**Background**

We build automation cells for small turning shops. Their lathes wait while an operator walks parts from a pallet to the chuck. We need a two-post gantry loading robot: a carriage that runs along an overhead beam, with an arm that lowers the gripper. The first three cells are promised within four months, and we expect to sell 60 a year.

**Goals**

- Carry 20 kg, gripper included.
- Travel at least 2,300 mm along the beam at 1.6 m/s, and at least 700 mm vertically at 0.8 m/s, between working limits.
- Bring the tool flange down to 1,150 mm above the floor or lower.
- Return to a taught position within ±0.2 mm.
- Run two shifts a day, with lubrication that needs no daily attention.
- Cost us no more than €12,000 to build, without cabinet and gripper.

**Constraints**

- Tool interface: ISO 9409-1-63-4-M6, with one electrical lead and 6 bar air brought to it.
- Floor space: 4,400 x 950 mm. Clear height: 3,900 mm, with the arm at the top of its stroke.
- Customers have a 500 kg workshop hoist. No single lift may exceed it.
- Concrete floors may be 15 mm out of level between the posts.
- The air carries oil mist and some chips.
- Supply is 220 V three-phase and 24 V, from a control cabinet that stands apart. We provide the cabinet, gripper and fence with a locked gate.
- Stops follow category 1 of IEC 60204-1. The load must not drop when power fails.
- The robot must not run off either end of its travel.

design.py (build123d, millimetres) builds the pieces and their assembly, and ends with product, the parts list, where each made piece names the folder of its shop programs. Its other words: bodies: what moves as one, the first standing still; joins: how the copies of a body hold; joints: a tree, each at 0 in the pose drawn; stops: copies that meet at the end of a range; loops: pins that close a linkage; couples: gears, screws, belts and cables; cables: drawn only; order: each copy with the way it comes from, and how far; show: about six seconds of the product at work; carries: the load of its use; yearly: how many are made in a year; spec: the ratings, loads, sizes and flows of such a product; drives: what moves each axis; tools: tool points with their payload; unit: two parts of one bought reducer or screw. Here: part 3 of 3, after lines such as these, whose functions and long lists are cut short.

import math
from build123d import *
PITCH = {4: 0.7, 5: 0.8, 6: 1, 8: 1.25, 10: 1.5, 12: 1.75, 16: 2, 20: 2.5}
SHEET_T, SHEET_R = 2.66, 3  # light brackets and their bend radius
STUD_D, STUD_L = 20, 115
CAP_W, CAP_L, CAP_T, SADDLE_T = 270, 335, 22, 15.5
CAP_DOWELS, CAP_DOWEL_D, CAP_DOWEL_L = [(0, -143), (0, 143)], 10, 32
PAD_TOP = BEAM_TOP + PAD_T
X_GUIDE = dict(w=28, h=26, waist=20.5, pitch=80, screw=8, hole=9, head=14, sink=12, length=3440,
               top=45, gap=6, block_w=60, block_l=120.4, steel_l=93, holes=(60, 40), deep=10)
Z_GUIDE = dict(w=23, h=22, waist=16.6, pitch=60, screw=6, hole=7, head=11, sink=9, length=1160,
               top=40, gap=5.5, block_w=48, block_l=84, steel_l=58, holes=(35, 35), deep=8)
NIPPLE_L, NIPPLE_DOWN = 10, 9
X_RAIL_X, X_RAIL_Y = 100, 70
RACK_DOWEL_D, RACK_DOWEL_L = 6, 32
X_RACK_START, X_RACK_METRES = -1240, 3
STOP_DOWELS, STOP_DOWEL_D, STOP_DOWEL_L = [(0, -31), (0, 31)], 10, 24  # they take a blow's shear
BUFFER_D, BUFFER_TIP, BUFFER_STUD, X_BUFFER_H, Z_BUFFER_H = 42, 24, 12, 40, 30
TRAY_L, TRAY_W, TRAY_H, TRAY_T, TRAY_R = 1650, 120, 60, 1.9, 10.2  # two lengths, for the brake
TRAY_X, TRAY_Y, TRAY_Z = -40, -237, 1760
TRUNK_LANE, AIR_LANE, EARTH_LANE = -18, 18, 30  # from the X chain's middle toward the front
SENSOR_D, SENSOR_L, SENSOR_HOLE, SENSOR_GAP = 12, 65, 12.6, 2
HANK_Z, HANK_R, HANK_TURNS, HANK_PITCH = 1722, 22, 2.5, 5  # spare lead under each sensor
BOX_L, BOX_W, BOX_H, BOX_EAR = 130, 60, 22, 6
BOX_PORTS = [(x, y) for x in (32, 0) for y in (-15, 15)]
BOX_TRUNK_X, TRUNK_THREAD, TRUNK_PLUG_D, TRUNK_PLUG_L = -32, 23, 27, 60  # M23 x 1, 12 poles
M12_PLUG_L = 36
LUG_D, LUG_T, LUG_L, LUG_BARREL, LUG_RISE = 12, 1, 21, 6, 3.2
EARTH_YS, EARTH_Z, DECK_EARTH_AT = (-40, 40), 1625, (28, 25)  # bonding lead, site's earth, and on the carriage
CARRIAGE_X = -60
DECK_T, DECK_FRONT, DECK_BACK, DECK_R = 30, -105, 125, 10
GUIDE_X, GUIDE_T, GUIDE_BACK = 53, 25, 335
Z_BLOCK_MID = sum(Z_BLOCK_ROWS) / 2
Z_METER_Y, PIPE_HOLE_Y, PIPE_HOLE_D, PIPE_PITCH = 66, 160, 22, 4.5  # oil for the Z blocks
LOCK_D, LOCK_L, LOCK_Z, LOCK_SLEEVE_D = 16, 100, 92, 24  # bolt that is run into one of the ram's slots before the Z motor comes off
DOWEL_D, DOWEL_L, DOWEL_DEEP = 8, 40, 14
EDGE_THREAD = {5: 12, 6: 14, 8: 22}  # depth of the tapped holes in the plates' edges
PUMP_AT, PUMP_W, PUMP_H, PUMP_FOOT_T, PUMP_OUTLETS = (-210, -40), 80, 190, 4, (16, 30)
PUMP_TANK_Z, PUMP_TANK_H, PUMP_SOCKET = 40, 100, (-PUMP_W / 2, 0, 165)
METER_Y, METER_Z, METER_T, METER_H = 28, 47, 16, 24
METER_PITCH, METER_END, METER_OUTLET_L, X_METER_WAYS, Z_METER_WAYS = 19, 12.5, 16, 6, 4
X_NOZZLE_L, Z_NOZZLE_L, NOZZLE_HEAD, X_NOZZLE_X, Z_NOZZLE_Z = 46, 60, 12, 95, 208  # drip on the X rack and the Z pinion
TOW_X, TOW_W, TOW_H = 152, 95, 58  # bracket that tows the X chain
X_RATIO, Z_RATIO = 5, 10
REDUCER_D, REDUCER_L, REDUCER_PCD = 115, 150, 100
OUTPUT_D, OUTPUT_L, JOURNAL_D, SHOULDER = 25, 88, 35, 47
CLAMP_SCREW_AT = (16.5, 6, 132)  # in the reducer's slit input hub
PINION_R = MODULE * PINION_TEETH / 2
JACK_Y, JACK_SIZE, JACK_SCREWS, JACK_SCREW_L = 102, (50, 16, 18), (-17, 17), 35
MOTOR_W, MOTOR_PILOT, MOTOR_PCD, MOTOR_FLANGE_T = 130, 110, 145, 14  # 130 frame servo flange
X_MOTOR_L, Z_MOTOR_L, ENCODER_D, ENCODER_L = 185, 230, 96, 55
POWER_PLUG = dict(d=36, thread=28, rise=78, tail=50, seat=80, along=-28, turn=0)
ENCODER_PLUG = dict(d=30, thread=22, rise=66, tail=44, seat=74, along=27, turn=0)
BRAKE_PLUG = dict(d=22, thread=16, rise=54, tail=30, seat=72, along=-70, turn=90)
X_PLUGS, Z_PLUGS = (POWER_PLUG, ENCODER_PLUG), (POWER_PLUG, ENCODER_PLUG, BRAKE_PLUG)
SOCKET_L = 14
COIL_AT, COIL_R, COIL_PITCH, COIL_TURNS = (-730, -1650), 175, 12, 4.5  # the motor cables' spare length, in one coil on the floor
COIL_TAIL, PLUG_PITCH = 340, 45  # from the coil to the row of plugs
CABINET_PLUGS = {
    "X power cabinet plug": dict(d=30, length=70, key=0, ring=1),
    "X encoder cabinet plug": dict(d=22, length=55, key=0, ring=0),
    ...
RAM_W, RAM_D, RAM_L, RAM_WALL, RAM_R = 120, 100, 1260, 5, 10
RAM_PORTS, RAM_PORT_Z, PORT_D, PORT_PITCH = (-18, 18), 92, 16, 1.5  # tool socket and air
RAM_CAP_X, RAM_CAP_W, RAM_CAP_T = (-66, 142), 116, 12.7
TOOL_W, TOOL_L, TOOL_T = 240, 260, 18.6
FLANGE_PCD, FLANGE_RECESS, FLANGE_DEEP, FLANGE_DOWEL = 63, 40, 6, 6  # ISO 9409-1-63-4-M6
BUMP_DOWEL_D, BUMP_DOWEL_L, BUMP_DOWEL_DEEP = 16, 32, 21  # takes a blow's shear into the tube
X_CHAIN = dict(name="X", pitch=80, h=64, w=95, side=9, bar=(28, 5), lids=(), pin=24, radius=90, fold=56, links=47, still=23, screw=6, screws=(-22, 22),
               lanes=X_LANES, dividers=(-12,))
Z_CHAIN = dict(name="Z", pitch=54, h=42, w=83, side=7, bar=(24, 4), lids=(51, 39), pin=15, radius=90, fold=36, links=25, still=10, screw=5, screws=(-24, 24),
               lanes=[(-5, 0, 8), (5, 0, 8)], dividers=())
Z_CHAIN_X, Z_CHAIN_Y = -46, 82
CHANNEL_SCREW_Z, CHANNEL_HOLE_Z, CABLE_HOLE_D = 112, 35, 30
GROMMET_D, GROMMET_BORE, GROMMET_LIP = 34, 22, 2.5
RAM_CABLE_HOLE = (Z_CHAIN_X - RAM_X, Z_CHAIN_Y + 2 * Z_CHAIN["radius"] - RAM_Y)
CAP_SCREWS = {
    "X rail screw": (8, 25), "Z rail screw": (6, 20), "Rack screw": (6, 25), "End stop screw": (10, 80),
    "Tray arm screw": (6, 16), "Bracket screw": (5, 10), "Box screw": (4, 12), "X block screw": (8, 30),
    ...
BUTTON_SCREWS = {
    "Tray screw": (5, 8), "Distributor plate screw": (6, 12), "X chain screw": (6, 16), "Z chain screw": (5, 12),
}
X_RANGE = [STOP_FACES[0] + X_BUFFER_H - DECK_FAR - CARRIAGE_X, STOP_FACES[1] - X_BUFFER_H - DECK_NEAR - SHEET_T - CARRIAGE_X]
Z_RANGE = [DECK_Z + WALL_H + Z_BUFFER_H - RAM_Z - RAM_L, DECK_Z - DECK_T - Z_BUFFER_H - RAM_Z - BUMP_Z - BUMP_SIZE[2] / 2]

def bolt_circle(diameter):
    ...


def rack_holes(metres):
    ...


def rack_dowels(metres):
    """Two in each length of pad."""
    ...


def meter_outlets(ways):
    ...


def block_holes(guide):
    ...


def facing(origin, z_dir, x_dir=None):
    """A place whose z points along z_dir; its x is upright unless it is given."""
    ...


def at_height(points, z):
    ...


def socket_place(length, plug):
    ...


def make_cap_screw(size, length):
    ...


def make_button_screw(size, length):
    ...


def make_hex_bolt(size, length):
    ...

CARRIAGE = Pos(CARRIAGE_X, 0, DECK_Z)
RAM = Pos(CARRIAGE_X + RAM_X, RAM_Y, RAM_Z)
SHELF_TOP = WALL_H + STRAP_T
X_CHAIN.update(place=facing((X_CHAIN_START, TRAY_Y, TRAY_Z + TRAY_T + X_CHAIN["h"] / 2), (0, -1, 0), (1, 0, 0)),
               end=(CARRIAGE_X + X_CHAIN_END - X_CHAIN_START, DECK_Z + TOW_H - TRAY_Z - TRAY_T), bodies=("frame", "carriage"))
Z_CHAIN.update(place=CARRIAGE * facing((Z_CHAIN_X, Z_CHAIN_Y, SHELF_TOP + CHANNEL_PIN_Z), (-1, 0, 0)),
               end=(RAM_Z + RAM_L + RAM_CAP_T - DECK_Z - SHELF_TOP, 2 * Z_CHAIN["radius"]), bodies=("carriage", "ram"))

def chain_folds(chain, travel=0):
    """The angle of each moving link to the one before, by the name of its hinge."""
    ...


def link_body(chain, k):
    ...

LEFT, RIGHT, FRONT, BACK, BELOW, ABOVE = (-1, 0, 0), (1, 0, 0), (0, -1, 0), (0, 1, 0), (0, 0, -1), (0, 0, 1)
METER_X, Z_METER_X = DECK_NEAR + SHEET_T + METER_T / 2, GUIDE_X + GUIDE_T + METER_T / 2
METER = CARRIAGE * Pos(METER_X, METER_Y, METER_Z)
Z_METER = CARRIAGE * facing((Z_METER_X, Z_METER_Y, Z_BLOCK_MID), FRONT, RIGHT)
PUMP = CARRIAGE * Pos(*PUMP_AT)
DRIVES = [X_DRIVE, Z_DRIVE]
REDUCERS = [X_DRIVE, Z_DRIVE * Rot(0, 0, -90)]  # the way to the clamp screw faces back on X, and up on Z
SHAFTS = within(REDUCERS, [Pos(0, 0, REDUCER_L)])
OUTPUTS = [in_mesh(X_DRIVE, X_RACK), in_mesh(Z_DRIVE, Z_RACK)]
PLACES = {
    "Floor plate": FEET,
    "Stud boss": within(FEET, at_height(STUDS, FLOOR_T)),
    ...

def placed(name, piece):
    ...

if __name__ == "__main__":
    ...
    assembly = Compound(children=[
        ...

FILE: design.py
        *placed("Z rail screw", make_cap_screw(*CAP_SCREWS["Z rail screw"])),  # Z rail screw
        *placed("Rack screw", make_cap_screw(*CAP_SCREWS["Rack screw"])),  # Rack screw
        *placed("End stop screw", make_cap_screw(*CAP_SCREWS["End stop screw"])),  # End stop screw
        *placed("Tray arm screw", make_cap_screw(*CAP_SCREWS["Tray arm screw"])),  # Tray arm screw
        *placed("Bracket screw", make_cap_screw(*CAP_SCREWS["Bracket screw"])),  # Bracket screw
        *placed("Box screw", make_cap_screw(*CAP_SCREWS["Box screw"])),  # Box screw
        *placed("X block screw", make_cap_screw(*CAP_SCREWS["X block screw"])),  # X block screw
        *placed("Z block screw", make_cap_screw(*CAP_SCREWS["Z block screw"])),  # Z block screw
        *placed("Wall foot screw", make_cap_screw(*CAP_SCREWS["Wall foot screw"])),  # Wall foot screw
        *placed("Wall end screw", make_cap_screw(*CAP_SCREWS["Wall end screw"])),  # Wall end screw
        *placed("Reducer screw", make_cap_screw(*CAP_SCREWS["Reducer screw"])),  # Reducer screw
        *placed("Reducer plate screw", make_cap_screw(*CAP_SCREWS["Reducer plate screw"])),  # Reducer plate screw
        *placed("Jack block screw", make_cap_screw(*CAP_SCREWS["Jack block screw"])),  # Jack block screw
        *placed("Jack screw", make_hex_bolt(6, JACK_SCREW_L)),  # Jack screw
        *placed("Locking bolt", make_hex_bolt(LOCK_D, LOCK_L)),  # Locking bolt
        *placed("Motor screw", make_cap_screw(*CAP_SCREWS["Motor screw"])),  # Motor screw
        *placed("Chain bracket screw", make_cap_screw(*CAP_SCREWS["Chain bracket screw"])),  # Chain bracket screw
        *placed("Distributor screw", make_cap_screw(*CAP_SCREWS["Distributor screw"])),  # Distributor screw
        *placed("Buffer block screw", make_cap_screw(*CAP_SCREWS["Buffer block screw"])),  # Buffer block screw
        *placed("Dog screw", make_cap_screw(*CAP_SCREWS["Dog screw"])),  # Dog screw
        *placed("Hub clamp screw", make_cap_screw(*CAP_SCREWS["Hub clamp screw"])),  # Hub clamp screw
        *placed("Tray screw", make_button_screw(*BUTTON_SCREWS["Tray screw"])),  # Tray screw
        *placed("Distributor plate screw", make_button_screw(*BUTTON_SCREWS["Distributor plate screw"])),  # Distributor plate screw
        *placed("X chain screw", make_button_screw(*BUTTON_SCREWS["X chain screw"])),  # X chain screw
        *placed("Z chain screw", make_button_screw(*BUTTON_SCREWS["Z chain screw"])),  # Z chain screw
    ])


# ================================================================ cables, hose and oil lines
def spot(place, x=0, y=0, z=0):
    return (place * Pos(x, y, z)).position


def on_deck(*points):
    return [spot(CARRIAGE, *point) for point in points]


def way_point(body, point, direction):
    return [body, [round(c, 2) for c in point], [round(c, 4) for c in direction.normalized()]]


def routed(body, radius, *corners):
    """Straight runs from corner to corner, with a bend of this radius at each."""
    corners = [Vector(c) for c in corners]
    ways = [(b - a).normalized() for a, b in zip(corners, corners[1:])]
    points = [way_point(body, corners[0], ways[0])]
    for corner, before, after in zip(corners[1:], ways, ways[1:]):
        back = radius * math.tan(math.radians(before.get_angle(after)) / 2)
        points += [way_point(body, corner - before * back, before), way_point(body, corner + after * back, after)]
    return points + [way_point(body, corners[-1], ways[-1])]


def in_chain(chain, across):
    """Through the middle of each link, at this distance from the chain's middle plane."""
    return [way_point(link_body(chain, k), spot(link, chain["pitch"] / 2, 0, across), link.x_axis.direction)
            for k, link in enumerate(PLACES[f"{chain['name']} chain link"]) if k == 0 or k >= chain["still"] - 1]


def into_plug(number, lead):
    plug = PLACES["M12 plug"][number - 1]
    return [spot(plug, z=M12_PLUG_L + lead), spot(plug, z=M12_PLUG_L)]


def servo_cable(d, finish, elbow, plug, use, hanging, lying):
    """From a motor's elbow plug down to the floor, in loose bights to the coil, and on to the cabinet's plug."""
    name = f"{use} cabinet plug"
    end, radius = PLACES[name][0], COIL_R + COIL_PITCH * CABINET_PLUGS[name]["ring"]
    coil = [Pos(*COIL_AT, COIL_PITCH * (0.5 + angle / 360)) * Rot(0, 0, -angle) for angle in range(0, round(360 * COIL_TURNS) + 1, 45)]
    points = [spot(elbow, plug["tail"], 0, plug["rise"]), *map(Vector, hanging), *[Vector(x, y, d / 2 + 1) for x, y in lying],
              *[spot(place, radius) for place in coil], spot(coil[-1], radius, -COIL_TAIL / 2), end.position]
    ways = [elbow.x_axis.direction, *[(c - b).normalized() + (b - a).normalized() for a, b, c in zip(points, points[1:], points[2:])], end.z_axis.direction]
    return {"d": d, "finish": finish, "through": [way_point("carriage", p, w) if k <= len(hanging) else way_point("frame", p, Vector(w.X, w.Y, 0))
                                                   for k, (p, w) in enumerate(zip(points, ways))]}


def x_sensor_cable(number, plug, y, lead):
    """Down from the sensor into a hank, along the tray's arms and round the beam's end to the base's box."""
    start, (turn, end) = spot(PLACES["Proximity sensor"][number - 1], z=-SENSOR_L), into_plug(plug, lead)
    level = TRAY_Z + 4 * number
    hank = [Pos(start.X - HANK_PITCH * k / 4, start.Y - HANK_R, HANK_Z) * Rot(-90 * k, 0, 0) * Pos(0, HANK_R) for k in range(round(4 * HANK_TURNS) + 1)]
    out = hank[-1].position
    return {"d": 4, "finish": "black rubber", "through": [way_point("frame", start, Vector(BELOW))]
            + [way_point("frame", place.position, -place.z_axis.direction) for place in hank[:-1]]
            + routed("frame", 14, out, (out.X, out.Y, level), (out.X - 60, y, level), (turn.X, y, level), (turn.X, turn.Y, level), turn, end)}


def z_sensor_cable(number, plug, lead):
    start, (turn, end) = spot(PLACES["Proximity sensor"][number - 1], z=-SENSOR_L), into_plug(plug, lead)
    return {"d": 4, "finish": "black rubber", "through": routed("carriage", 14, start, (turn.X, start.Y, start.Z), turn, end)}


def from_base(way_in, across):
    """From the far column up to the tray's open end, and through the X chain."""
    turn, mouth = way_in[0], spot(X_CHAIN["place"], -X_CHAIN["pitch"], 0, across)
    beside, tray_end = -CAP_L / 2 - 14 - across / 2, TRAY_X - TRAY_L
    return routed("frame", 28, *reversed(way_in), (turn.X, turn.Y, mouth.Z), (turn.X, beside, mouth.Z), (tray_end - 80, beside, mouth.Z),
                  (tray_end, mouth.Y, mouth.Z), mouth) + in_chain(X_CHAIN, across)


def from_tray(start, across):
    """Up from a fitting in the tray's floor, and through the X chain."""
    return routed("frame", 24, start, start + Vector(0, 0, 34), *[spot(X_CHAIN["place"], x, 0, across) for x in (-X_CHAIN["pitch"], 0)]) + in_chain(X_CHAIN, across)


def to_tool(way_in, side, port):
    """In at the channel's grommet, through the Z chain and down inside the ram to a wall fitting."""
    lane, (cap_x, cap_y) = Z_CHAIN_X - side, RAM_CABLE_HOLE
    over = on_deck((lane, way_in[-1].Y, GROMMET_LEVEL), (lane, Z_CHAIN_Y, GROMMET_LEVEL), (lane, Z_CHAIN_Y, SHELF_TOP + CHANNEL_SCREW_Z))
    down = [spot(RAM, *p) for p in ((cap_x - side, cap_y, RAM_L + CHANNEL_SCREW_Z), (cap_x - side, cap_y, RAM_L - 100),
                                    (port, -10, RAM_PORT_Z + 150), (port, -10, RAM_PORT_Z), (port, RAM_D / 2 - 16, RAM_PORT_Z))]
    return routed("carriage", 28, *way_in, *over) + in_chain(Z_CHAIN, side) + routed("ram", 30, *down)


def oil_line(*corners):
    return {"d": 4, "finish": "copper", "through": routed("carriage", 12, *corners)}


def oil_main(outlet, meter, ways, *corners):
    inlet = meter_outlets(ways)[0] - METER_END - NIPPLE_L
    return oil_line(spot(PUMP, PUMP_W / 2 + NIPPLE_L, 0, PUMP_OUTLETS[outlet]), *on_deck(*corners), spot(meter, y=inlet))


def from_outlet(number, meter=METER, ways=X_METER_WAYS):
    mouth = -METER_H / 2 - METER_OUTLET_L
    return [spot(meter, 0, meter_outlets(ways)[number - 1], z) for z in (mouth, mouth - 8)]


def on_plate(*points):
    """Close along the distributor plate, where the end stop can't reach a pipe."""
    return on_deck(*[(METER_X, y, z) for y, z in points])


def nipple(axis, guide, number):
    return spot(PLACES[f"{axis} block"][number - 1], guide["block_l"] / 2 + NIPPLE_L, 0, guide["top"] - NIPPLE_DOWN)


def z_block_line(outlet, number):
    """Through the guide plate, and between the two rows of blocks to one of them."""
    tip, level = nipple("Z", Z_GUIDE, number), Z_BLOCK_MID + PIPE_PITCH * (outlet - (Z_METER_WAYS + 1) / 2)
    inside = GUIDE_X - NIPPLE_DOWN
    return oil_line(*from_outlet(outlet, Z_METER, Z_METER_WAYS), *on_deck(
        (Z_METER_X, PIPE_HOLE_Y - 20, level), (Z_METER_X, PIPE_HOLE_Y, level), (inside, PIPE_HOLE_Y, level), (inside, tip.Y, level)), tip)


def into_nozzle(axis, lead):
    return [spot(PLACES[f"{axis} oil nozzle"][0], z=z) for z in (NOZZLE_HEAD + lead, NOZZLE_HEAD)]


CHAIN_LEVEL, OVER_REDUCER, GROMMET_LEVEL, NIPPLE_LEVEL = TOW_H + X_CHAIN["h"] / 2, 222, SHELF_TOP + CHANNEL_HOLE_Z, -DECK_T - NIPPLE_DOWN
FRAME_LUG, DECK_LUG = PLACES["Earth lug"]
CABLES = [
    servo_cable(11, "#e8642c rubber", PLACES["Power plug"][0], POWER_PLUG, "X power",
                [(222, -190, 2300), (220, -312, 2130), (205, -335, 1900), (122, -335, 1600), (27, -335, 1220), (-54, -335, 830), (-250, -345, 500), (-480, -400, 170)],
                [(97, -621), (268, -841), (304, -1026), (142, -1050), (-155, -866), (-360, -884), (-514, -1061), (-611, -1225)]),
    servo_cable(7, "#3f8a3a rubber", PLACES["Encoder plug"][0], ENCODER_PLUG, "X encoder",
                [(232, -182, 2335), (234, -312, 2130), (219, -335, 1900), (136, -335, 1600), (41, -335, 1220), (-40, -335, 830), (-230, -345, 495), (-380, -390, 150)],
                [(22, -508), (213, -770), (145, -1005), (-29, -1088), (-135, -972), (-363, -1123), (-683, -1199)]),
    servo_cable(11, "#e8642c rubber", PLACES["Power plug"][1], POWER_PLUG, "Z power",
                [(-215, -266, 2225), (-205, -290, 2050), (-212, -335, 1740), (-235, -340, 1270), (-182, -340, 840), (-229, -360, 535), (-440, -400, 170)],
                [(40, -660), (207, -892), (-2, -935), (-202, -924), (-241, -1141), (-307, -1334)]),
    servo_cable(7, "#3f8a3a rubber", PLACES["Encoder plug"][1], ENCODER_PLUG, "Z encoder",
                [(-198, -305, 2215), (-192, -296, 2050), (-198, -340, 1740), (-255, -345, 1270), (-293, -345, 976), (-260, -365, 535), (-350, -400, 150)],
                [(-69, -660), (86, -740), (-100, -810), (-330, -980), (-480, -1260)]),
    servo_cable(5, "#e8642c rubber", PLACES["Brake plug"][0], BRAKE_PLUG, "Brake",
                [(-228, -280, 2055), (-218, -320, 1850), (-196, -355, 1350), (-175, -355, 990), (-208, -355, 660), (-186, -355, 445), (-100, -355, 225), (-130, -335, 90)],
                [(-255, -480), (-470, -720), (-493, -948), (-334, -1115), (-195, -1111), (-117, -1015), (-192, -900), (-361, -901), (-475, -1043), (-575, -1250)]),
    x_sensor_cable(1, 1, -172, 24),
    x_sensor_cable(2, 2, -172, 32),
    x_sensor_cable(3, 3, -172, 40),
    z_sensor_cable(4, 7, 24),
    z_sensor_cable(5, 5, 24),
    # oil pump
    {"d": 5, "finish": "black rubber", "through": routed("carriage", 16, *reversed(into_plug(8, 36)), *into_plug(6, 24))},
    # 12-core trunk, from its socket under the tray to the carriage's box
    {"d": 8, "finish": "black rubber", "through": from_tray(spot(PLACES["Trunk socket"][0], z=-16), TRUNK_LANE) + routed(
        "carriage", 28, *on_deck((TOW_X, TRAY_Y - TRUNK_LANE, CHAIN_LEVEL), (70, TRAY_Y - TRUNK_LANE, CHAIN_LEVEL), (70, -55, CHAIN_LEVEL),
                                 *[(x, y, OVER_REDUCER) for x, y in ((70, -55), (20, -55), (-30, 15), (-362, 15))]),
        *[spot(PLACES["Trunk plug"][0], z=TRUNK_PLUG_L + lead) for lead in (40, 0)])},
    # tool signals, from the carriage's box
    {"d": 8, "finish": "black rubber", "through": to_tool(
        [*reversed(into_plug(4, 32)), *on_deck((-330, 25, OVER_REDUCER), (-160, 25, OVER_REDUCER), (-110, 25, GROMMET_LEVEL))], 5, RAM_PORTS[0])},
    # earth, from frame to carriage
    {"d": 4.5, "finish": "#7fa82b plastic", "through": from_base(
        [spot(FRAME_LUG, x, 0, z) for x, z in ((60, 66), (60, LUG_RISE), (LUG_L, LUG_RISE))], EARTH_LANE) + routed(
        "carriage", 16, *on_deck((TOW_X, TRAY_Y - EARTH_LANE, CHAIN_LEVEL), (DECK_EARTH_AT[0], TRAY_Y - EARTH_LANE, CHAIN_LEVEL)),
        *[spot(DECK_LUG, x, 0, z) for x, z in ((45, CHAIN_LEVEL), (45, LUG_RISE), (LUG_L, LUG_RISE))])},

    # tool air
    {"d": 8, "finish": "black plastic", "through": from_tray(spot(PLACES["Air union"][0], z=14), AIR_LANE) + to_tool(
        on_deck((TOW_X, TRAY_Y - AIR_LANE, CHAIN_LEVEL), (55, TRAY_Y - AIR_LANE, CHAIN_LEVEL), (55, -7, CHAIN_LEVEL), (55, -7, GROMMET_LEVEL)), -5, RAM_PORTS[1])},
    oil_main(0, METER, X_METER_WAYS, (40, PUMP_AT[1], PUMP_OUTLETS[0]), (85, -80, METER_Z), (METER_X, -80, METER_Z)),
    oil_line(*from_outlet(1), *on_plate((-48, -22), (-80, -6), (-80, 33)), *on_deck((X_NOZZLE_X, -80, 33)), *into_nozzle("X", 21)),
    oil_line(*from_outlet(2), *on_plate((-38, NIPPLE_LEVEL), (-X_RAIL_Y, NIPPLE_LEVEL)), nipple("X", X_GUIDE, 2)),
    oil_line(*from_outlet(3), *on_plate((-22, -44), (-104, -44)), *on_deck((95, -104, -44), (40, -X_RAIL_Y, NIPPLE_LEVEL)), nipple("X", X_GUIDE, 1)),
    oil_line(*from_outlet(4), *on_plate((X_RAIL_Y, -20), (X_RAIL_Y, NIPPLE_LEVEL)), nipple("X", X_GUIDE, 4)),
    oil_line(*from_outlet(5), *on_plate((105, NIPPLE_LEVEL)), *on_deck((95, 105, NIPPLE_LEVEL), (40, X_RAIL_Y, NIPPLE_LEVEL)), nipple("X", X_GUIDE, 3)),
    oil_line(*from_outlet(6), *on_plate((112, -25), (145, -10)), *on_deck((215, 145, 33), (105, 145, 33), (105, 10, 33), (105, 10, Z_NOZZLE_Z)), *into_nozzle("Z", 83)),
    # oil for the Z blocks
    oil_main(1, Z_METER, Z_METER_WAYS, *[(x, y, PUMP_OUTLETS[1]) for x, y in ((60, PUMP_AT[1]), (Z_METER_X, 10), (Z_METER_X, Z_METER_Y))]),
    *[z_block_line(outlet, block) for outlet, block in enumerate((1, 3, 4, 2), 1)],
]


# ================================================================ the product
def every(*names):
    return [f"{name}-{k + 1}" for name in names for k in range(len(PLACES[name]))]


def some(name, first, last=None):
    return [f"{name}-{k}" for k in range(first, (last or first) + 1)]


def share(name, k, parts=2):
    """The copies that belong to column, rail or drive number k."""
    count = len(PLACES[name]) // parts
    return some(name, (k - 1) * count + 1, k * count)


def put(copies, way, travel=80):
    return {"put": [copies] if isinstance(copies, str) else copies, "from": list(way), "travel": travel}


def group(name, first, *steps):
    return {"group": name, "steps": [{"put": [first] if isinstance(first, str) else first}, *steps]}


def made(material, finish, *names, **more):
    return {name: {"folder": name.lower().replace(" ", "_"), "material": material, "finish": finish, **more} for name in names}


def bought(name, material, finish, grams, threads=None):
    return {"bought": name, "material": material, "finish": finish, "grams": grams, **({"threads": threads} if threads else {})}


def threads(places, size, z0, z1, male=False, pitch=None):
    return [{"male": male, "d": size, "pitch": pitch or PITCH[size], "from": list(spot(p, z=z0)), "to": list(spot(p, z=z1))} for p in places]


def guide_pieces(axis, guide, name, rail_grams, block_grams):
    tapped = threads(at_height(block_holes(guide), guide["top"]), guide["screw"], 0, -guide["deep"])
    return {f"{axis} rail": bought(name, "bearing steel", "ground steel", rail_grams),
            f"{axis} block": bought(name, "bearing steel", "blackened steel", block_grams, tapped)}


def drive_pieces(axis, ratio, length, plugs, motor, grams):
    reducer = f"planetary reducer, 115 frame, {ratio}:1, 5 arcmin, long nose with taper roller bearings for 6 kN radial, keyed clamping hub"
    sockets = [t for plug in plugs for t in threads([socket_place(length, plug)], plug["thread"], 0, SOCKET_L, True, 1.5)]
    return {
        f"{axis} reducer housing": bought(reducer, "steel", "black paint", 4200, threads(at_height(bolt_circle(REDUCER_PCD), 0), 8, 0, EDGE_THREAD[8])),
        f"{axis} reducer adapter": bought(reducer, "aluminium", "aluminium", 1400, threads(at_height(bolt_circle(MOTOR_PCD), REDUCER_L), 8, 0, -EDGE_THREAD[8])),
        f"{axis} reducer input": bought(reducer, "steel", "ground steel", 600, threads([facing(CLAMP_SCREW_AT, BACK)], 5, -7, -22)),
        f"{axis} reducer output": bought(reducer, "steel", "ground steel", 900, threads([Pos(0, 0, -OUTPUT_L)], 8, 0, EDGE_THREAD[8])),
        f"{axis} motor": bought(motor, "aluminium", "black paint", grams, sockets),
        f"{axis} motor shaft": bought(motor, "steel", "ground steel", 900),
    }


def chain_pieces(chain, name, link_grams, pin_grams):
    axis = chain["name"]
    return {f"{axis} chain link": bought(name, "PA6-GF30", "black plastic", link_grams),
            f"{axis} chain end link": bought(name, "PA6-GF30", "black plastic", link_grams),
            f"{axis} cable clamp": bought(name, "PA6-GF30", "black plastic", link_grams // 5),  # two halves drawn as one
            f"{axis} chain pin": bought(name, "acetal (POM)", "#d9a520 plastic", pin_grams)}


def link_copies(chain, k):
    """Link k, from 0, with the two pins in its leading end; -1 is the fixed end link."""
    axis = chain["name"]
    return [f"{axis} chain link-{k + 1}" if k >= 0 else f"{axis} chain end link-1", *some(f"{axis} chain pin", 2 * k + 3, 2 * k + 4)]


def chain_joints(chain):
    folds, links = chain_folds(chain), PLACES[f"{chain['name']} chain link"]
    return [{"name": name, "type": "hinge", "on": link_body(chain, k - 1), "moves": name, "at": list(links[k].position),
             "axis": list(chain["place"].z_axis.direction), "range": [-fold - 0.001, chain["fold"] - fold], "limp": True}
            for k, (name, fold) in enumerate(folds.items(), chain["still"])]


def chain_loop(chain):
    return {"between": [link_body(chain, chain["links"] - 1), chain["bodies"][1]],
            "at": list(spot(chain["place"], *chain["end"])), "axis": list(chain["place"].z_axis.direction)}


def chain_steps(chain, path, fixed, moving):
    """The links are pinned together and the chain is laid in whole; fixed and moving: the side from which each end's screws come."""
    axis, across = chain["name"], chain["place"].z_axis.direction
    first, last = PLACES[f"{axis} chain end link"]
    ways = [place.x_axis.direction for place in (first, *PLACES[f"{axis} chain link"], last)]
    links = zip(every(f"{axis} chain link") + [f"{axis} chain end link-2"], ways, ways[1:])
    pins = every(f"{axis} chain pin")
    steps = [group(f"{axis} chain", f"{axis} chain end link-1", *[put(link, (a + b).normalized(), chain["pitch"]) for link, a, b in links],
                   put(pins[::2], -across, 20), put(pins[1::2], across, 20),
                   *[put(f"{axis} cable clamp-{k}", end.y_axis.direction, chain["h"]) for k, end in ((1, first), (2, last))]),
             {"put": [f"@{axis} chain"], "path": path}]
    for k, way in ((1, fixed), (2, moving)):
        steps += [put(share(f"{axis} chain screw", k), way, 70), put(share(f"{axis} chain nut", k), -Vector(way), 20)]
    return steps


def column_steps(k):
    return [
        group(f"foot {k}", f"Floor plate-{k}", put(share("Stud boss", k), ABOVE), put(share("Levelling stud", k), ABOVE),
              put(share("Levelling nut", k), ABOVE, 120)),
        put(f"@foot {k}", ABOVE),  # and anchored, before the column comes
        group(f"column {k}", f"Base plate-{k}", put(f"Column tube-{k}", ABOVE), put(share("Front gusset", k), FRONT, 200),
              put(share("Rear gusset", k), BACK, 360), put(f"Column cap-{k}", ABOVE), put(share("Corner rib", k, 4), BELOW)),
        put(f"@column {k}", ABOVE, 120),
        put(share("Foot lock nut", k), ABOVE),  # loosely, so that a knock can't tip the column
    ]


def drive_steps(axis, k):
    out, jack = DRIVES[k - 1].z_axis.direction, DRIVES[k - 1].y_axis.direction
    return [
        put(f"Jack block-{k}", out), put(share("Jack block screw", k), out),
        group(f"{axis} servo", [f"{axis} motor-1", f"{axis} motor shaft-1"], put(f"Motor key-{k}", -SHAFTS[k - 1].x_axis.direction, 20)),
        group(f"{axis} gear", [f"{axis} reducer {part}-1" for part in ("housing", "adapter", "input", "output")],
              put(f"Reducer plate-{k}", -out, 120), put(share("Reducer screw", k), -out, 120),
              put(f"Pinion key-{k}", OUTPUTS[k - 1].x_axis.direction, 20), put(f"Pinion-{k}", -out),
              put(f"End washer-{k}", -out), put(f"Pinion screw-{k}", -out),
              put(f"@{axis} servo", out), put(share("Motor screw", k), out, 300), put(f"Hub clamp screw-{k}", REDUCERS[k - 1].y_axis.direction, 100)),
        put(f"@{axis} gear", out, 150),
        put(share("Reducer plate washer", k), out, 40), put(share("Reducer plate screw", k), out, 50),
        group(f"{axis} jack", f"Jack screw-{k}", put(f"Jack nut-{k}", -jack, 40)), put(f"@{axis} jack", jack, 25),
        put([f"Power plug-{k}", f"Encoder plug-{k}"], PLACES["Power plug"][k - 1].z_axis.direction, 30),
    ]


def welds(piece, copies):
    return [[copy, piece, "weld"] for copy in copies]


def column_welds(k):
    gussets, ribs = share("Front gusset", k) + share("Rear gusset", k), share("Corner rib", k, 4)
    return (welds(f"Floor plate-{k}", share("Stud boss", k)) + welds(f"Base plate-{k}", [f"Column tube-{k}", *gussets])
            + welds(f"Column tube-{k}", [f"Column cap-{k}", *gussets, *ribs]) + welds(f"Column cap-{k}", ribs)
            + welds(f"Saddle-{k}", share("Corner rib", k + 2, 4)))


def cycle(*moves, rate=12):
    """Each move (X, Z, seconds) starts and ends softly, and the drag chains roll with it."""
    steps, (x0, z0) = [], (0, 0)
    drawn = {**chain_folds(X_CHAIN), **chain_folds(Z_CHAIN)}
    for x1, z1, seconds in moves:
        count = round(seconds * rate)
        for k in range(1, count + 1):
            part = (1 - math.cos(math.pi * k / count)) / 2
            x, z = round(x0 + (x1 - x0) * part, 1), round(z0 + (z1 - z0) * part, 1)
            folds = {**chain_folds(X_CHAIN, x), **chain_folds(Z_CHAIN, z)}
            steps.append({"move": {"X": x, "Z": z, **{name: round(folds[name] - drawn[name], 4) for name in folds}}, "seconds": 1 / rate, "steady": True})
        x0, z0 = x1, z1
    return steps


STEEL, SHEET_STEEL, ALUMINIUM, WHITE = "mild steel S235", "steel DC01", "aluminium 6061-T6", "#dcdad3 paint"
SERVO = "AC servo motor, 130 frame, 220 V 1500 W, 4.8 N m, 3000 rpm, 23-bit absolute encoder"
CHAINS = (X_CHAIN, Z_CHAIN)
DEGREES_A_MM = math.degrees(1 / PINION_R)
PAYLOAD = 20

product = {
    "name": "Two-post gantry loading robot",
    "yearly": 60,
    "pieces": {
        **made(STEEL, WHITE, "Floor plate", "Stud boss", "Base plate", "Column tube", "Front gusset", "Rear gusset", "Corner rib",
               "Column cap", "Saddle", "Beam end plate", "X rail pad", "Short rail pad", "X rack pad", "Stop pad", "Tray arm",
               "Chain shelf", "Ram tube", "Z rail pad", "Z rack pad", "Ram cap", "Tool plate", "Tool rib"),
        **made(STEEL, WHITE, "Beam tube", inside="blackened steel"),  # the mill scale stays on inside
        **made(SHEET_STEEL, WHITE, "Chain tray", "Chain channel", "Distributor plate"),
        **made(SHEET_STEEL, "zinc steel", "X sensor bracket", "Z sensor bracket", "Sensor flag"),
        **made(STEEL, "zinc steel", "End stop", "Buffer block", "Limit dog", "Jack block", "Tow bracket", "Tow rib", "Locking sleeve"),
        **made(ALUMINIUM, "aluminium", "Carriage plate", "Guide plate", "Motor wall", "Cheek", "Reducer plate"),
        **made("case-hardening steel 16MnCr5", "ground steel", "Pinion"),
        **made("steel C45", "blackened steel", "End washer"),
        **guide_pieces("X", X_GUIDE, "profile rail 30 with two long carriages, 3440 long, 47.3 kN", 15400, 1160),
        **guide_pieces("Z", Z_GUIDE, "profile rail 25 with two carriages, 1160 long, 26.5 kN", 3720, 510),
        **drive_pieces("X", X_RATIO, X_MOTOR_L, X_PLUGS, SERVO, 6600),
        **drive_pieces("Z", Z_RATIO, Z_MOTOR_L, Z_PLUGS, SERVO + ", 24 V spring brake 8 N m", 8400),
        **chain_pieces(X_CHAIN, "drag chain 54 x 77, pitch 80, R90", 120, 4),
        **chain_pieces(Z_CHAIN, "closed drag chain 34 x 69, pitch 54, R90", 65, 1.5),
        "X rack": bought("gear rack, module 2, 24 x 24 x 3016, teeth hardened and ground, dowel holes pre-drilled", "steel C45", "blackened steel", 12150),
        "Z rack": bought("gear rack, module 2, 24 x 24 x 1005, teeth hardened and ground, dowel holes pre-drilled", "steel C45", "blackened steel", 4050),
        "Pinion key": bought("parallel key DIN6885 A 8 x 7 x 36, steel C45", "steel C45", "ground steel", 15),
        "Motor key": bought("parallel key DIN6885 A 6 x 6 x 32, steel C45", "steel C45", "ground steel", 9),
        "X buffer": bought("conical rubber stop buffer 42 x 40, M8 stud", "rubber NR", "black rubber", 60, threads([Pos()], 8, 0, -BUFFER_STUD, True)),
        "Z buffer": bought("conical rubber stop buffer 42 x 30, M8 stud", "rubber NR", "black rubber", 50, threads([Pos()], 8, 0, -BUFFER_STUD, True)),
        "Power plug": bought("keyed elbow plug for servo power, 3 poles and earth, 500 V 23 A", "aluminium", "dark grey paint", 130,
                             threads([Pos()], POWER_PLUG["thread"], 0, SOCKET_L + 1, pitch=1.5)),
        "Encoder plug": bought("keyed elbow plug for feedback, 7 poles", "aluminium", "dark grey paint", 85,
                               threads([Pos()], ENCODER_PLUG["thread"], 0, SOCKET_L + 1, pitch=1.5)),
        "Brake plug": bought("keyed elbow plug, 2 poles, 5 A", "aluminium", "dark grey paint", 45,
                             threads([Pos()], BRAKE_PLUG["thread"], 0, SOCKET_L + 1, pitch=1.5)),
        **{f"{axis} {use} cabinet plug": bought(f"{kind}, keyed at {CABINET_PLUGS[f'{axis} {use} cabinet plug']['key']} degrees", "zinc", "dark grey paint", grams)
           for axis in "XZ" for use, kind, grams in (("power", "M23 power plug, 3 poles and earth, 630 V 28 A, for 11 mm cable", 110),
                                                     ("encoder", "screened M17 signal plug, 8 poles, 60 V 3 A, for 7 mm cable", 55))},
        "Brake cabinet plug": bought("keyed M12 power plug, T-coded, 63 V 12 A, for 5 mm cable", "zinc", "dark grey paint", 30),
        "Proximity sensor": bought("inductive proximity sensor M12, 4 mm, PNP, normally closed, 24 V 0.25 W", "brass", "chrome", 30,
                                   threads([Pos()], SENSOR_D, -2, 10 - SENSOR_L, True, 1)),
        "Junction box": bought("junction box with four keyed 5-pole M12 sockets and a 12-pole M23 trunk connector, 24 V 4 A", "PBT-GF30", "dark grey plastic", 190,
                               threads(at_height(BOX_PORTS, BOX_H), 12, 0, -10, pitch=1) + threads([Pos(BOX_TRUNK_X, 0, BOX_H)], TRUNK_THREAD, 0, SOCKET_L, True, 1)),
        "Trunk plug": bought("keyed M23 signal plug, 12 poles, 8 A", "zinc", "dark grey paint", 90, threads([Pos()], TRUNK_THREAD, 0, SOCKET_L + 1, pitch=1)),
        "Dust cap": bought("screw cap for an M23 connector", "PA6", "black plastic", 5, threads([Pos()], TRUNK_THREAD, 0, SOCKET_L + 1, pitch=1)),
        "Trunk socket": bought("keyed M23 panel connector, 12 poles, 8 A, second coding, M16 x 1.5", "brass", "chrome", 50, threads([Pos()], PORT_D, 0, -16, True, PORT_PITCH)),
        "M12 plug": bought("keyed M12 cable plug, 4 A", "brass", "black plastic", 14, threads([Pos()], 12, 0, -8, True, 1)),
        "Tool socket": bought("keyed M12 panel socket, 5 poles, M16 x 1.5", "brass", "chrome", 30, threads([Pos()], PORT_D, 0, -16, True, PORT_PITCH)),
        "Air union": bought("push-in bulkhead union for 8 mm hose, M16 x 1.5", "brass", "chrome", 35, threads([Pos()], PORT_D, 0, -16, True, PORT_PITCH)),
        "Oil pump": bought("electric lubrication pump with 0.4 l tank, two outlets and M12 socket, 24 V 20 W", "aluminium", "dark grey paint", 1500,
                           threads([facing(PUMP_SOCKET, LEFT)], 12, 0, -10, pitch=1)),
        "Oil distributor": bought("metering oil distributor, six outlets for 4 mm tube", "brass", "chrome", 380),
        "Z oil distributor": bought("metering oil distributor, four outlets for 4 mm tube", "brass", "chrome", 260),
        **{f"{axis} oil nozzle": bought(f"drip nozzle for 4 mm tube, M6, {length} long", "brass", "brass", 12, threads([Pos()], 6, 0, -10, True))
           for axis, length in (("X", X_NOZZLE_L), ("Z", Z_NOZZLE_L))},
        **{name: bought(f"rubber grommet {CABLE_HOLE_D} x {GROMMET_BORE} for a {panel} wall", "rubber EPDM", "black rubber", grams)
           for name, panel, grams in (("Channel grommet", SHEET_T, 4), ("Ram grommet", RAM_CAP_T, 8))},
        "Toothed washer": bought("toothed lock washer DIN6798 A 6.4", "spring steel", "zinc steel", 0.4),
        "Earth lug": bought("crimp ring terminal M6 for 4 mm2", "copper", "chrome", 3),
        "Levelling stud": {"bought": f"ROD M{STUD_D}x{STUD_L}", "finish": "blackened steel"},
        "Levelling nut": {"bought": f"ISO4032 M{STUD_D}", "finish": "blackened steel"},
        "Foot lock nut": {"bought": f"ISO4032 M{STUD_D}", "finish": "blackened steel"},
        "Saddle bolt": {"bought": "ISO4017 M16x45", "finish": "blackened steel"},
        "Jack screw": {"bought": f"ISO4017 M6x{JACK_SCREW_L}", "finish": "blackened steel"},
        "Locking bolt": {"bought": f"ISO4017 M{LOCK_D}x{LOCK_L}", "finish": "blackened steel"},
        "Saddle dowel": {"bought": f"ISO2338 {CAP_DOWEL_D}x{CAP_DOWEL_L}"},
        "Guide dowel": {"bought": f"ISO2338 {DOWEL_D}x{DOWEL_L}"},
        "Rack dowel": {"bought": f"ISO2338 {RACK_DOWEL_D}x{RACK_DOWEL_L}"},
        "Stop dowel": {"bought": f"ISO2338 {STOP_DOWEL_D}x{STOP_DOWEL_L}"},
        "Buffer block dowel": {"bought": f"ISO2338 {BUMP_DOWEL_D}x{BUMP_DOWEL_L}"},
        "Pinion screw": {"bought": "ISO10642 M8x25"},
        "Reducer plate washer": {"bought": "ISO7089 M8"},
        "Sensor nut": {"bought": "ISO4035 M12x1"},
        **{name: {"bought": "ISO4035 M16x1.5"} for name in ("Air union nut", "Trunk socket nut")},
        **{name: {"bought": "ISO4032 M6"} for name in ("Jack nut", "X chain nut")},
        **{name: {"bought": "ISO4032 M5"} for name in ("Distributor nut", "Z chain nut")},
        **{name: {"bought": f"ISO4762 M{size}x{length}", "finish": "blackened steel"} for name, (size, length) in CAP_SCREWS.items()},
        **{name: {"bought": f"ISO7380 M{size}x{length}"} for name, (size, length) in BUTTON_SCREWS.items()},
    },
    "bodies": {
        "frame": ["Floor plate-1"],
        "carriage": [
            *every("Carriage plate", "X block", "X block screw", "Guide plate", "Motor wall", "Cheek", "Guide dowel", "Wall foot screw",
                   "Wall end screw", "Reducer plate", "Reducer screw", "Reducer plate washer", "Reducer plate screw", "Jack block",
                   "Jack block screw", "Jack screw", "Jack nut", "X reducer housing", "X reducer adapter", "X motor", "Z reducer housing",
                   "Z reducer adapter", "Z motor", "Motor screw", "Power plug", "Encoder plug", "Sensor flag", "Tow bracket",
                   "Z sensor bracket", "Chain shelf", "Chain bracket screw", "Distributor plate", "Distributor plate screw",
                   "Oil distributor", "Distributor screw", "Distributor nut", "Oil pump", "X oil nozzle", "Z oil nozzle", "Z block",
                   "Z block screw", "Brake plug", "Channel grommet", "Tow rib", "Z oil distributor", "Trunk plug",
                   "Locking bolt", "Locking sleeve"),
            "Earth lug-2", "Toothed washer-2", "Earth screw-2",
            *some("Bracket screw", 5, 10), *some("Proximity sensor", 4, 5), *some("Sensor nut", 7, 10), "Junction box-2",
            *share("Box screw", 2), *some("M12 plug", 4, 8), "Chain channel-1", "X chain end link-2", "X cable clamp-2", *share("X chain screw", 2),
            *share("X chain nut", 2), "Z cable clamp-1", *share("Z chain screw", 1), *share("Z chain nut", 1),
            *[copy for k in range(-1, Z_CHAIN["still"]) for copy in link_copies(Z_CHAIN, k)]],
        "ram": [
            *every("Ram tube", "Z rail pad", "Z rack pad", "Ram cap", "Tool plate", "Tool rib", "Z rail", "Z rail screw", "Buffer block",
                   "Buffer block screw", "Buffer block dowel", "Z buffer", "Limit dog", "Dog screw", "Tool socket", "Ram grommet"),
            "Z rack-1", *share("Rack screw", 4, 4), "Air union-2", "Chain channel-2", "Z chain end link-2", "Z cable clamp-2", *share("Z chain screw", 2),
            *share("Z chain nut", 2), *share("Rack dowel", 3, 3)],
        **{f"{axis} pinion": [f"{axis} reducer output-1", f"Pinion-{k}", f"Pinion key-{k}", f"End washer-{k}", f"Pinion screw-{k}"]
           for k, axis in enumerate("XZ", 1)},
        **{f"{axis} rotor": [f"{axis} motor shaft-1", f"{axis} reducer input-1", f"Hub clamp screw-{k}", f"Motor key-{k}"] for k, axis in enumerate("XZ", 1)},
        **{link_body(chain, k): link_copies(chain, k) for chain in CHAINS for k in range(chain["still"], chain["links"])},
    },
    # Welds are MAG fillets, stitched along the pads. Studs, pinion screws, chain nuts and all screws on carriage and ram
    # are set with medium thread locker, but not the locking bolt. Neither beads nor locker are drawn
    "joins": [
        *column_welds(1), *column_welds(2),
        *welds("Beam tube-1", every("Saddle", "Beam end plate", "X rail pad", "Short rail pad", "X rack pad", "Stop pad") + share("Corner rib", 2)),
        *welds("Ram tube-1", every("Z rail pad", "Z rack pad", "Ram cap", "Tool plate", "Tool rib")), *welds("Tool plate-1", every("Tool rib")),
        ["Chain channel-1", "Chain shelf-1", "weld"], ["Chain channel-2", "Ram cap-1", "weld"], *welds("Tow bracket-1", every("Tow rib")),
        *[[dowel, f"Column cap-{k}", "press"] for k in (1, 2) for dowel in share("Saddle dowel", k)],
        *[[dowel, "Carriage plate-1", "press"] for dowel in every("Guide dowel")],
        *[[dowel, seat, "press"] for k, seat in enumerate(every("X rack pad", "Z rack pad"), 1) for dowel in share("Rack dowel", k, 3)],
        *[[dowel, f"Stop pad-{k}", "press"] for k in (1, 2) for dowel in share("Stop dowel", k)],
        ["Buffer block dowel-1", "Buffer block-1", "press"],
        *[[f"{axis} motor shaft-1", f"{axis} reducer input-1", "clamp"] for axis in "XZ"],
    ],
    "joints": [
        {"name": "X", "type": "slide", "on": "frame", "moves": "carriage", "at": [CARRIAGE_X, -X_RAIL_Y, PAD_TOP + X_GUIDE["h"] / 2],
         "axis": RIGHT, "range": X_RANGE},
        {"name": "Z", "type": "slide", "on": "carriage", "moves": "ram", "at": list(spot(PLACES["Z block"][0], z=Z_GUIDE["h"] / 2)),
         "axis": ABOVE, "range": Z_RANGE},
        *[{"name": f"{axis} {part}", "type": "hinge", "on": "carriage", "moves": f"{axis} {part}", "at": list(spot(drive, z=z)),
           "axis": list(drive.z_axis.direction)} for axis, drive in zip("XZ", DRIVES) for part, z in (("pinion", 0), ("rotor", REDUCER_L))],
        *chain_joints(X_CHAIN), *chain_joints(Z_CHAIN),
    ],
    "loops": [chain_loop(chain) for chain in CHAINS],
    # The ranges end where the buffers touch. From full speed, with the rotors and 10 ms of delay, X stops in 107 and Z in 27; their limits trip
    # 120 and 35 before the buffers. A buffer bears its drive's whole thrust, and has room to give half its height.
    "stops": [
        {"joint": "X", "at": X_RANGE[0], "between": ["Carriage plate-1", "X buffer-1"]},
        {"joint": "X", "at": X_RANGE[1], "between": ["Distributor plate-1", "X buffer-2"]},
        {"joint": "Z", "at": Z_RANGE[0], "between": ["Z buffer-1", "Guide plate-1"]},
        {"joint": "Z", "at": Z_RANGE[1], "between": ["Z buffer-2", "Carriage plate-1"]},
    ],
    # Each motor drives its pinion and so its slide; the ratios are counted back from the slide
    "couples": [
        {"follows": "X pinion", "drive": "X", "ratio": -DEGREES_A_MM, "between": ["Pinion-1", "X rack-1"]},
        {"follows": "Z pinion", "drive": "Z", "ratio": DEGREES_A_MM, "between": ["Pinion-2", "Z rack-1"]},
        *[{"follows": f"{axis} rotor", "drive": f"{axis} pinion", "ratio": ratio, "unit": True,
           "between": [f"{axis} reducer input-1", f"{axis} reducer output-1"]} for axis, ratio in (("X", X_RATIO), ("Z", Z_RATIO))],
    ],
    # 4.8 N m rated and 14.3 N m peak at 3000 rpm, through the reducer at 95%, on a pinion of 26 mm pitch radius
    "drives": [
        {"joint": "X", "by": ["X motor-1", "X motor shaft-1"], "rated": 870, "peak": 2600, "speed": 1600},
        {"joint": "Z", "by": ["Z motor-1", "Z motor shaft-1"], "rated": 1750, "peak": 5200, "speed": 800, "brake": True},
    ],
    "tools": [{"on": "Tool plate-1", "at": list(spot(RAM, z=-TOOL_T)), "payload_kg": PAYLOAD}],
    "carries": [{"on": ["Tool plate-1"], "newtons": 10 * PAYLOAD}],
    "spec": {"grams": 840000, "mates": [["Tool plate-1", f"PCD {FLANGE_PCD}"]],
             "flows": [{"of": "air", "bar": 6, "in": list(spot(PLACES["Air union"][0], z=-12)), "out": list(spot(PLACES["Air union"][1], z=10)), "bore": 5}]},
    # Supply rails, all from the control cabinet, which stands apart:
    #   220 V three-phase: two 1.5 kW servo drives, each 7.5 A rated and 22 A peak, with a 16 A breaker, an overload trip for its motor,
    #     a braking resistor, safe torque off, and a dynamic brake that shorts the windings whenever the drive is off
    #   24 V, 5 A supply: Z brake 0.9 A on one 2 A fuse; oil pump 0.85 A, five sensors 0.05 A and tool 0.5 A on another
    #   5 V, 0.2 A from each drive: its encoder
    # Motors: their drives, orange 4 x 1.5 mm2 cables with an earth core. Z brake: its relay, thin orange 2 x 0.75 mm2 cable.
    # Encoders: their drives' feedback inputs, green screened cables. These five hang to the floor, as on test; on site they are laid in the
    #   X chain, whose clamps have a lane for each, and down the far column. They are drag chain cables, each over 10 m long,
    #   and the power cables are rated for bends of 7.5 diameters.
    # Each box brings two signals from each M12 socket, 24 V, two 0 V and earth to its 12-pole connector.
    # X limit and home sensors: controller inputs, three-core leads to the base's box, whose M23 connector takes the cabinet's first lead.
    # Z limit sensors, oil pump and two tool signals: controller inputs and relays, by the carriage's box and the trunk in the X chain,
    #   whose socket under the tray takes the cabinet's second lead.
    # Tool: a five-core lead from the carriage's box, and 6 bar air from the tray, go through the Z chain to the ram's foot.
    # Earth: a 4 mm2 lead bonds carriage to frame on bare spots, and the site's earth has the second screw on the far column.
    # Stop button and fence gate: the cabinet's safety relay, stop category 1 of IEC 60204-1. Its instant contacts make both drives brake at
    #   peak torque (X stands after 0.13 s); 0.3 s later its delayed contacts close the Z brake and cut both drives' torque.
    #   If the mains or a drive fails, the dynamic brake stops X and the spring brake stops Z.
    # Jog: the controller holds the Z motor to its rated torque, and to 10 mm/s when the ram is let down onto its locking bolt.
    # Racks and pinions run open, so the robot may work only inside a fence, whose gate stays locked until then; the fence is not part of it.
    "cables": CABLES,
    "order": [
        *column_steps(1), *column_steps(2),
        group("beam", "Beam tube-1", put("Beam end plate-1", LEFT), put("Beam end plate-2", RIGHT), put(every("Saddle"), BELOW),
              put(share("Corner rib", 2), ABOVE, 200), put("X rack pad-1", ABOVE), put("X rack pad-2", ABOVE), put(every("Stop pad"), ABOVE),
              put(every("X rail pad"), ABOVE), put(every("Short rail pad"), ABOVE)),
        # The foot lock nuts stay loose until the beam is bolted on and levelled. Only then are they tightened,
        # and each saddle reamed through with its cap and dowelled.
        put("@beam", ABOVE), put(every("Saddle bolt"), ABOVE), put(every("Saddle dowel"), ABOVE),
        # Racks, rails and the master rails' blocks are pushed against their shoulders while they are tightened.
        # Each rack is then drilled and reamed together with its pad, through its pilot holes, and dowelled.
        put("X rack-1", ABOVE), put(some("Rack screw", 1, len(rack_holes(X_RACK_METRES))), ABOVE),
        put(some("Rack dowel", 1, len(rack_dowels(X_RACK_METRES))), ABOVE),
        put(every("X rail"), ABOVE), put(every("X rail screw"), ABOVE),
        put(["X block-2", "X block-4"], LEFT, 1850), put(["X block-1", "X block-3"], LEFT, 1500),
        put(every("Stop dowel"), ABOVE), put(every("End stop"), ABOVE), put(every("End stop screw"), ABOVE, 120),
        put("X buffer-1", RIGHT), put("X buffer-2", LEFT),
        group("carriage", "Carriage plate-1", put(every("Guide dowel"), ABOVE), put("Guide plate-1", ABOVE), put("Motor wall-1", ABOVE, 250),
              put("Cheek-1", LEFT), put(every("Wall foot screw"), BELOW), put(share("Wall end screw", 1), RIGHT),
              put(share("Wall end screw", 2), LEFT), put("X oil nozzle-1", ABOVE),
              put("Earth lug-2", ABOVE), put("Toothed washer-2", ABOVE), put("Earth screw-2", ABOVE)),
        put("@carriage", ABOVE), put(every("X block screw"), ABOVE),
        put("Locking sleeve-1", RIGHT), put("Locking bolt-1", RIGHT, 120),
        group("ram", "Ram tube-1", put("Tool plate-1", BELOW), put(every("Tool rib"), ABOVE, RAM_L + 20), put(every("Z rail pad"), RIGHT),
              put("Z rack pad-1", FRONT), put("Ram cap-1", ABOVE), put("Chain channel-2", ABOVE), put("Z rack-1", FRONT),
              put(share("Rack screw", 4, 4), FRONT), put(share("Rack dowel", 3, 3), FRONT),
              # The blocks go on their rail first, and are slid aside while the screws under them are driven
              *[step for k in (1, 2) for step in (
                  group(f"Z guide {k}", f"Z rail-{k}", put(share("Z rail screw", k), RIGHT),
                        put(f"Z block-{2 * k - 1}", ABOVE, 600), put(f"Z block-{2 * k}", ABOVE, 450)),
                  put(f"@Z guide {k}", RIGHT, 120))],
              group("bump", "Buffer block-1", put("Buffer block dowel-1", LEFT)), put("@bump", RIGHT),
              put(every("Buffer block screw"), RIGHT), put("Z buffer-1", BELOW, 30), put("Z buffer-2", ABOVE, 30),
              put(every("Limit dog"), LEFT), put(every("Dog screw"), LEFT), put(["Tool socket-1", "Air union-2"], BACK)),
        put("@ram", LEFT, 400), put(every("Z block screw"), RIGHT), put("Z oil nozzle-1", FRONT),
        put("Z oil distributor-1", RIGHT), put(share("Distributor screw", 2), RIGHT),
        group("tow", "Tow bracket-1", put(every("Tow rib"), BELOW)), put("@tow", ABOVE), put(share("Chain bracket screw", 1), ABOVE),
        # The ram rests on its locking bolt, run in through one of its slots, whenever its motor is off.
        *drive_steps("Z", 2), put("Brake plug-1", LEFT, 30), *drive_steps("X", 1),
        group("shelf", "Chain shelf-1", put("Chain channel-1", ABOVE)), put("@shelf", ABOVE), put(share("Chain bracket screw", 2), ABOVE),
        group("distributor", "Distributor plate-1", put("Oil distributor-1", RIGHT), put(share("Distributor screw", 1), RIGHT),
              put(every("Distributor nut"), LEFT)),
        put("@distributor", RIGHT), put(every("Distributor plate screw"), RIGHT),
        put("Oil pump-1", ABOVE, 300), put(some("Bracket screw", 9, 10), ABOVE, 300),
        put(every("X sensor bracket", "Sensor flag"), FRONT), put(some("Bracket screw", 1, 6), FRONT),
        put("Z sensor bracket-1", BACK, 300), put(some("Bracket screw", 7, 8), BACK),
        put(some("Proximity sensor", 1, 3), ABOVE), put(some("Sensor nut", 1, 3), ABOVE), put(some("Sensor nut", 4, 6), BELOW, 50),
        put(some("Proximity sensor", 4, 5), LEFT), put(some("Sensor nut", 7, 8), RIGHT, 30), put(some("Sensor nut", 9, 10), LEFT),
        put(every("Junction box"), LEFT), put(every("Box screw"), LEFT), put(every("M12 plug", "Trunk plug", "Dust cap"), LEFT),
        put("Earth lug-1", LEFT), put(["Toothed washer-1", "Toothed washer-3"], LEFT), put(["Earth screw-1", "Earth screw-3"], LEFT),
        put("Channel grommet-1", FRONT, 20), put("Ram grommet-1", ABOVE, 30),
        put(every("Tray arm"), FRONT), put(every("Tray arm screw"), FRONT), put("Chain tray-1", ABOVE), put("Chain tray-2", ABOVE),
        put(every("Tray screw"), BACK, 30), put("Air union-1", ABOVE), put("Air union nut-1", BELOW),
        put("Trunk socket-1", BELOW), put("Trunk socket nut-1", ABOVE),
        *chain_steps(X_CHAIN, [[0, 0, 80], [0, -250, 0]], ABOVE, ABOVE), *chain_steps(Z_CHAIN, [[0, 0, 500]], BACK, FRONT),
        put(every(*CABINET_PLUGS), ABOVE),
    ],
    # The loading cycle, without a gripper: lift, reach down at the far end, cross to the machine, reach in and withdraw
    "show": cycle((-1000, 400, 1.25), (-1000, -230, 1.25), (-1000, 400, 1.25), (1000, 400, 2), (1000, -100, 1), (1000, 300, 1)),
}
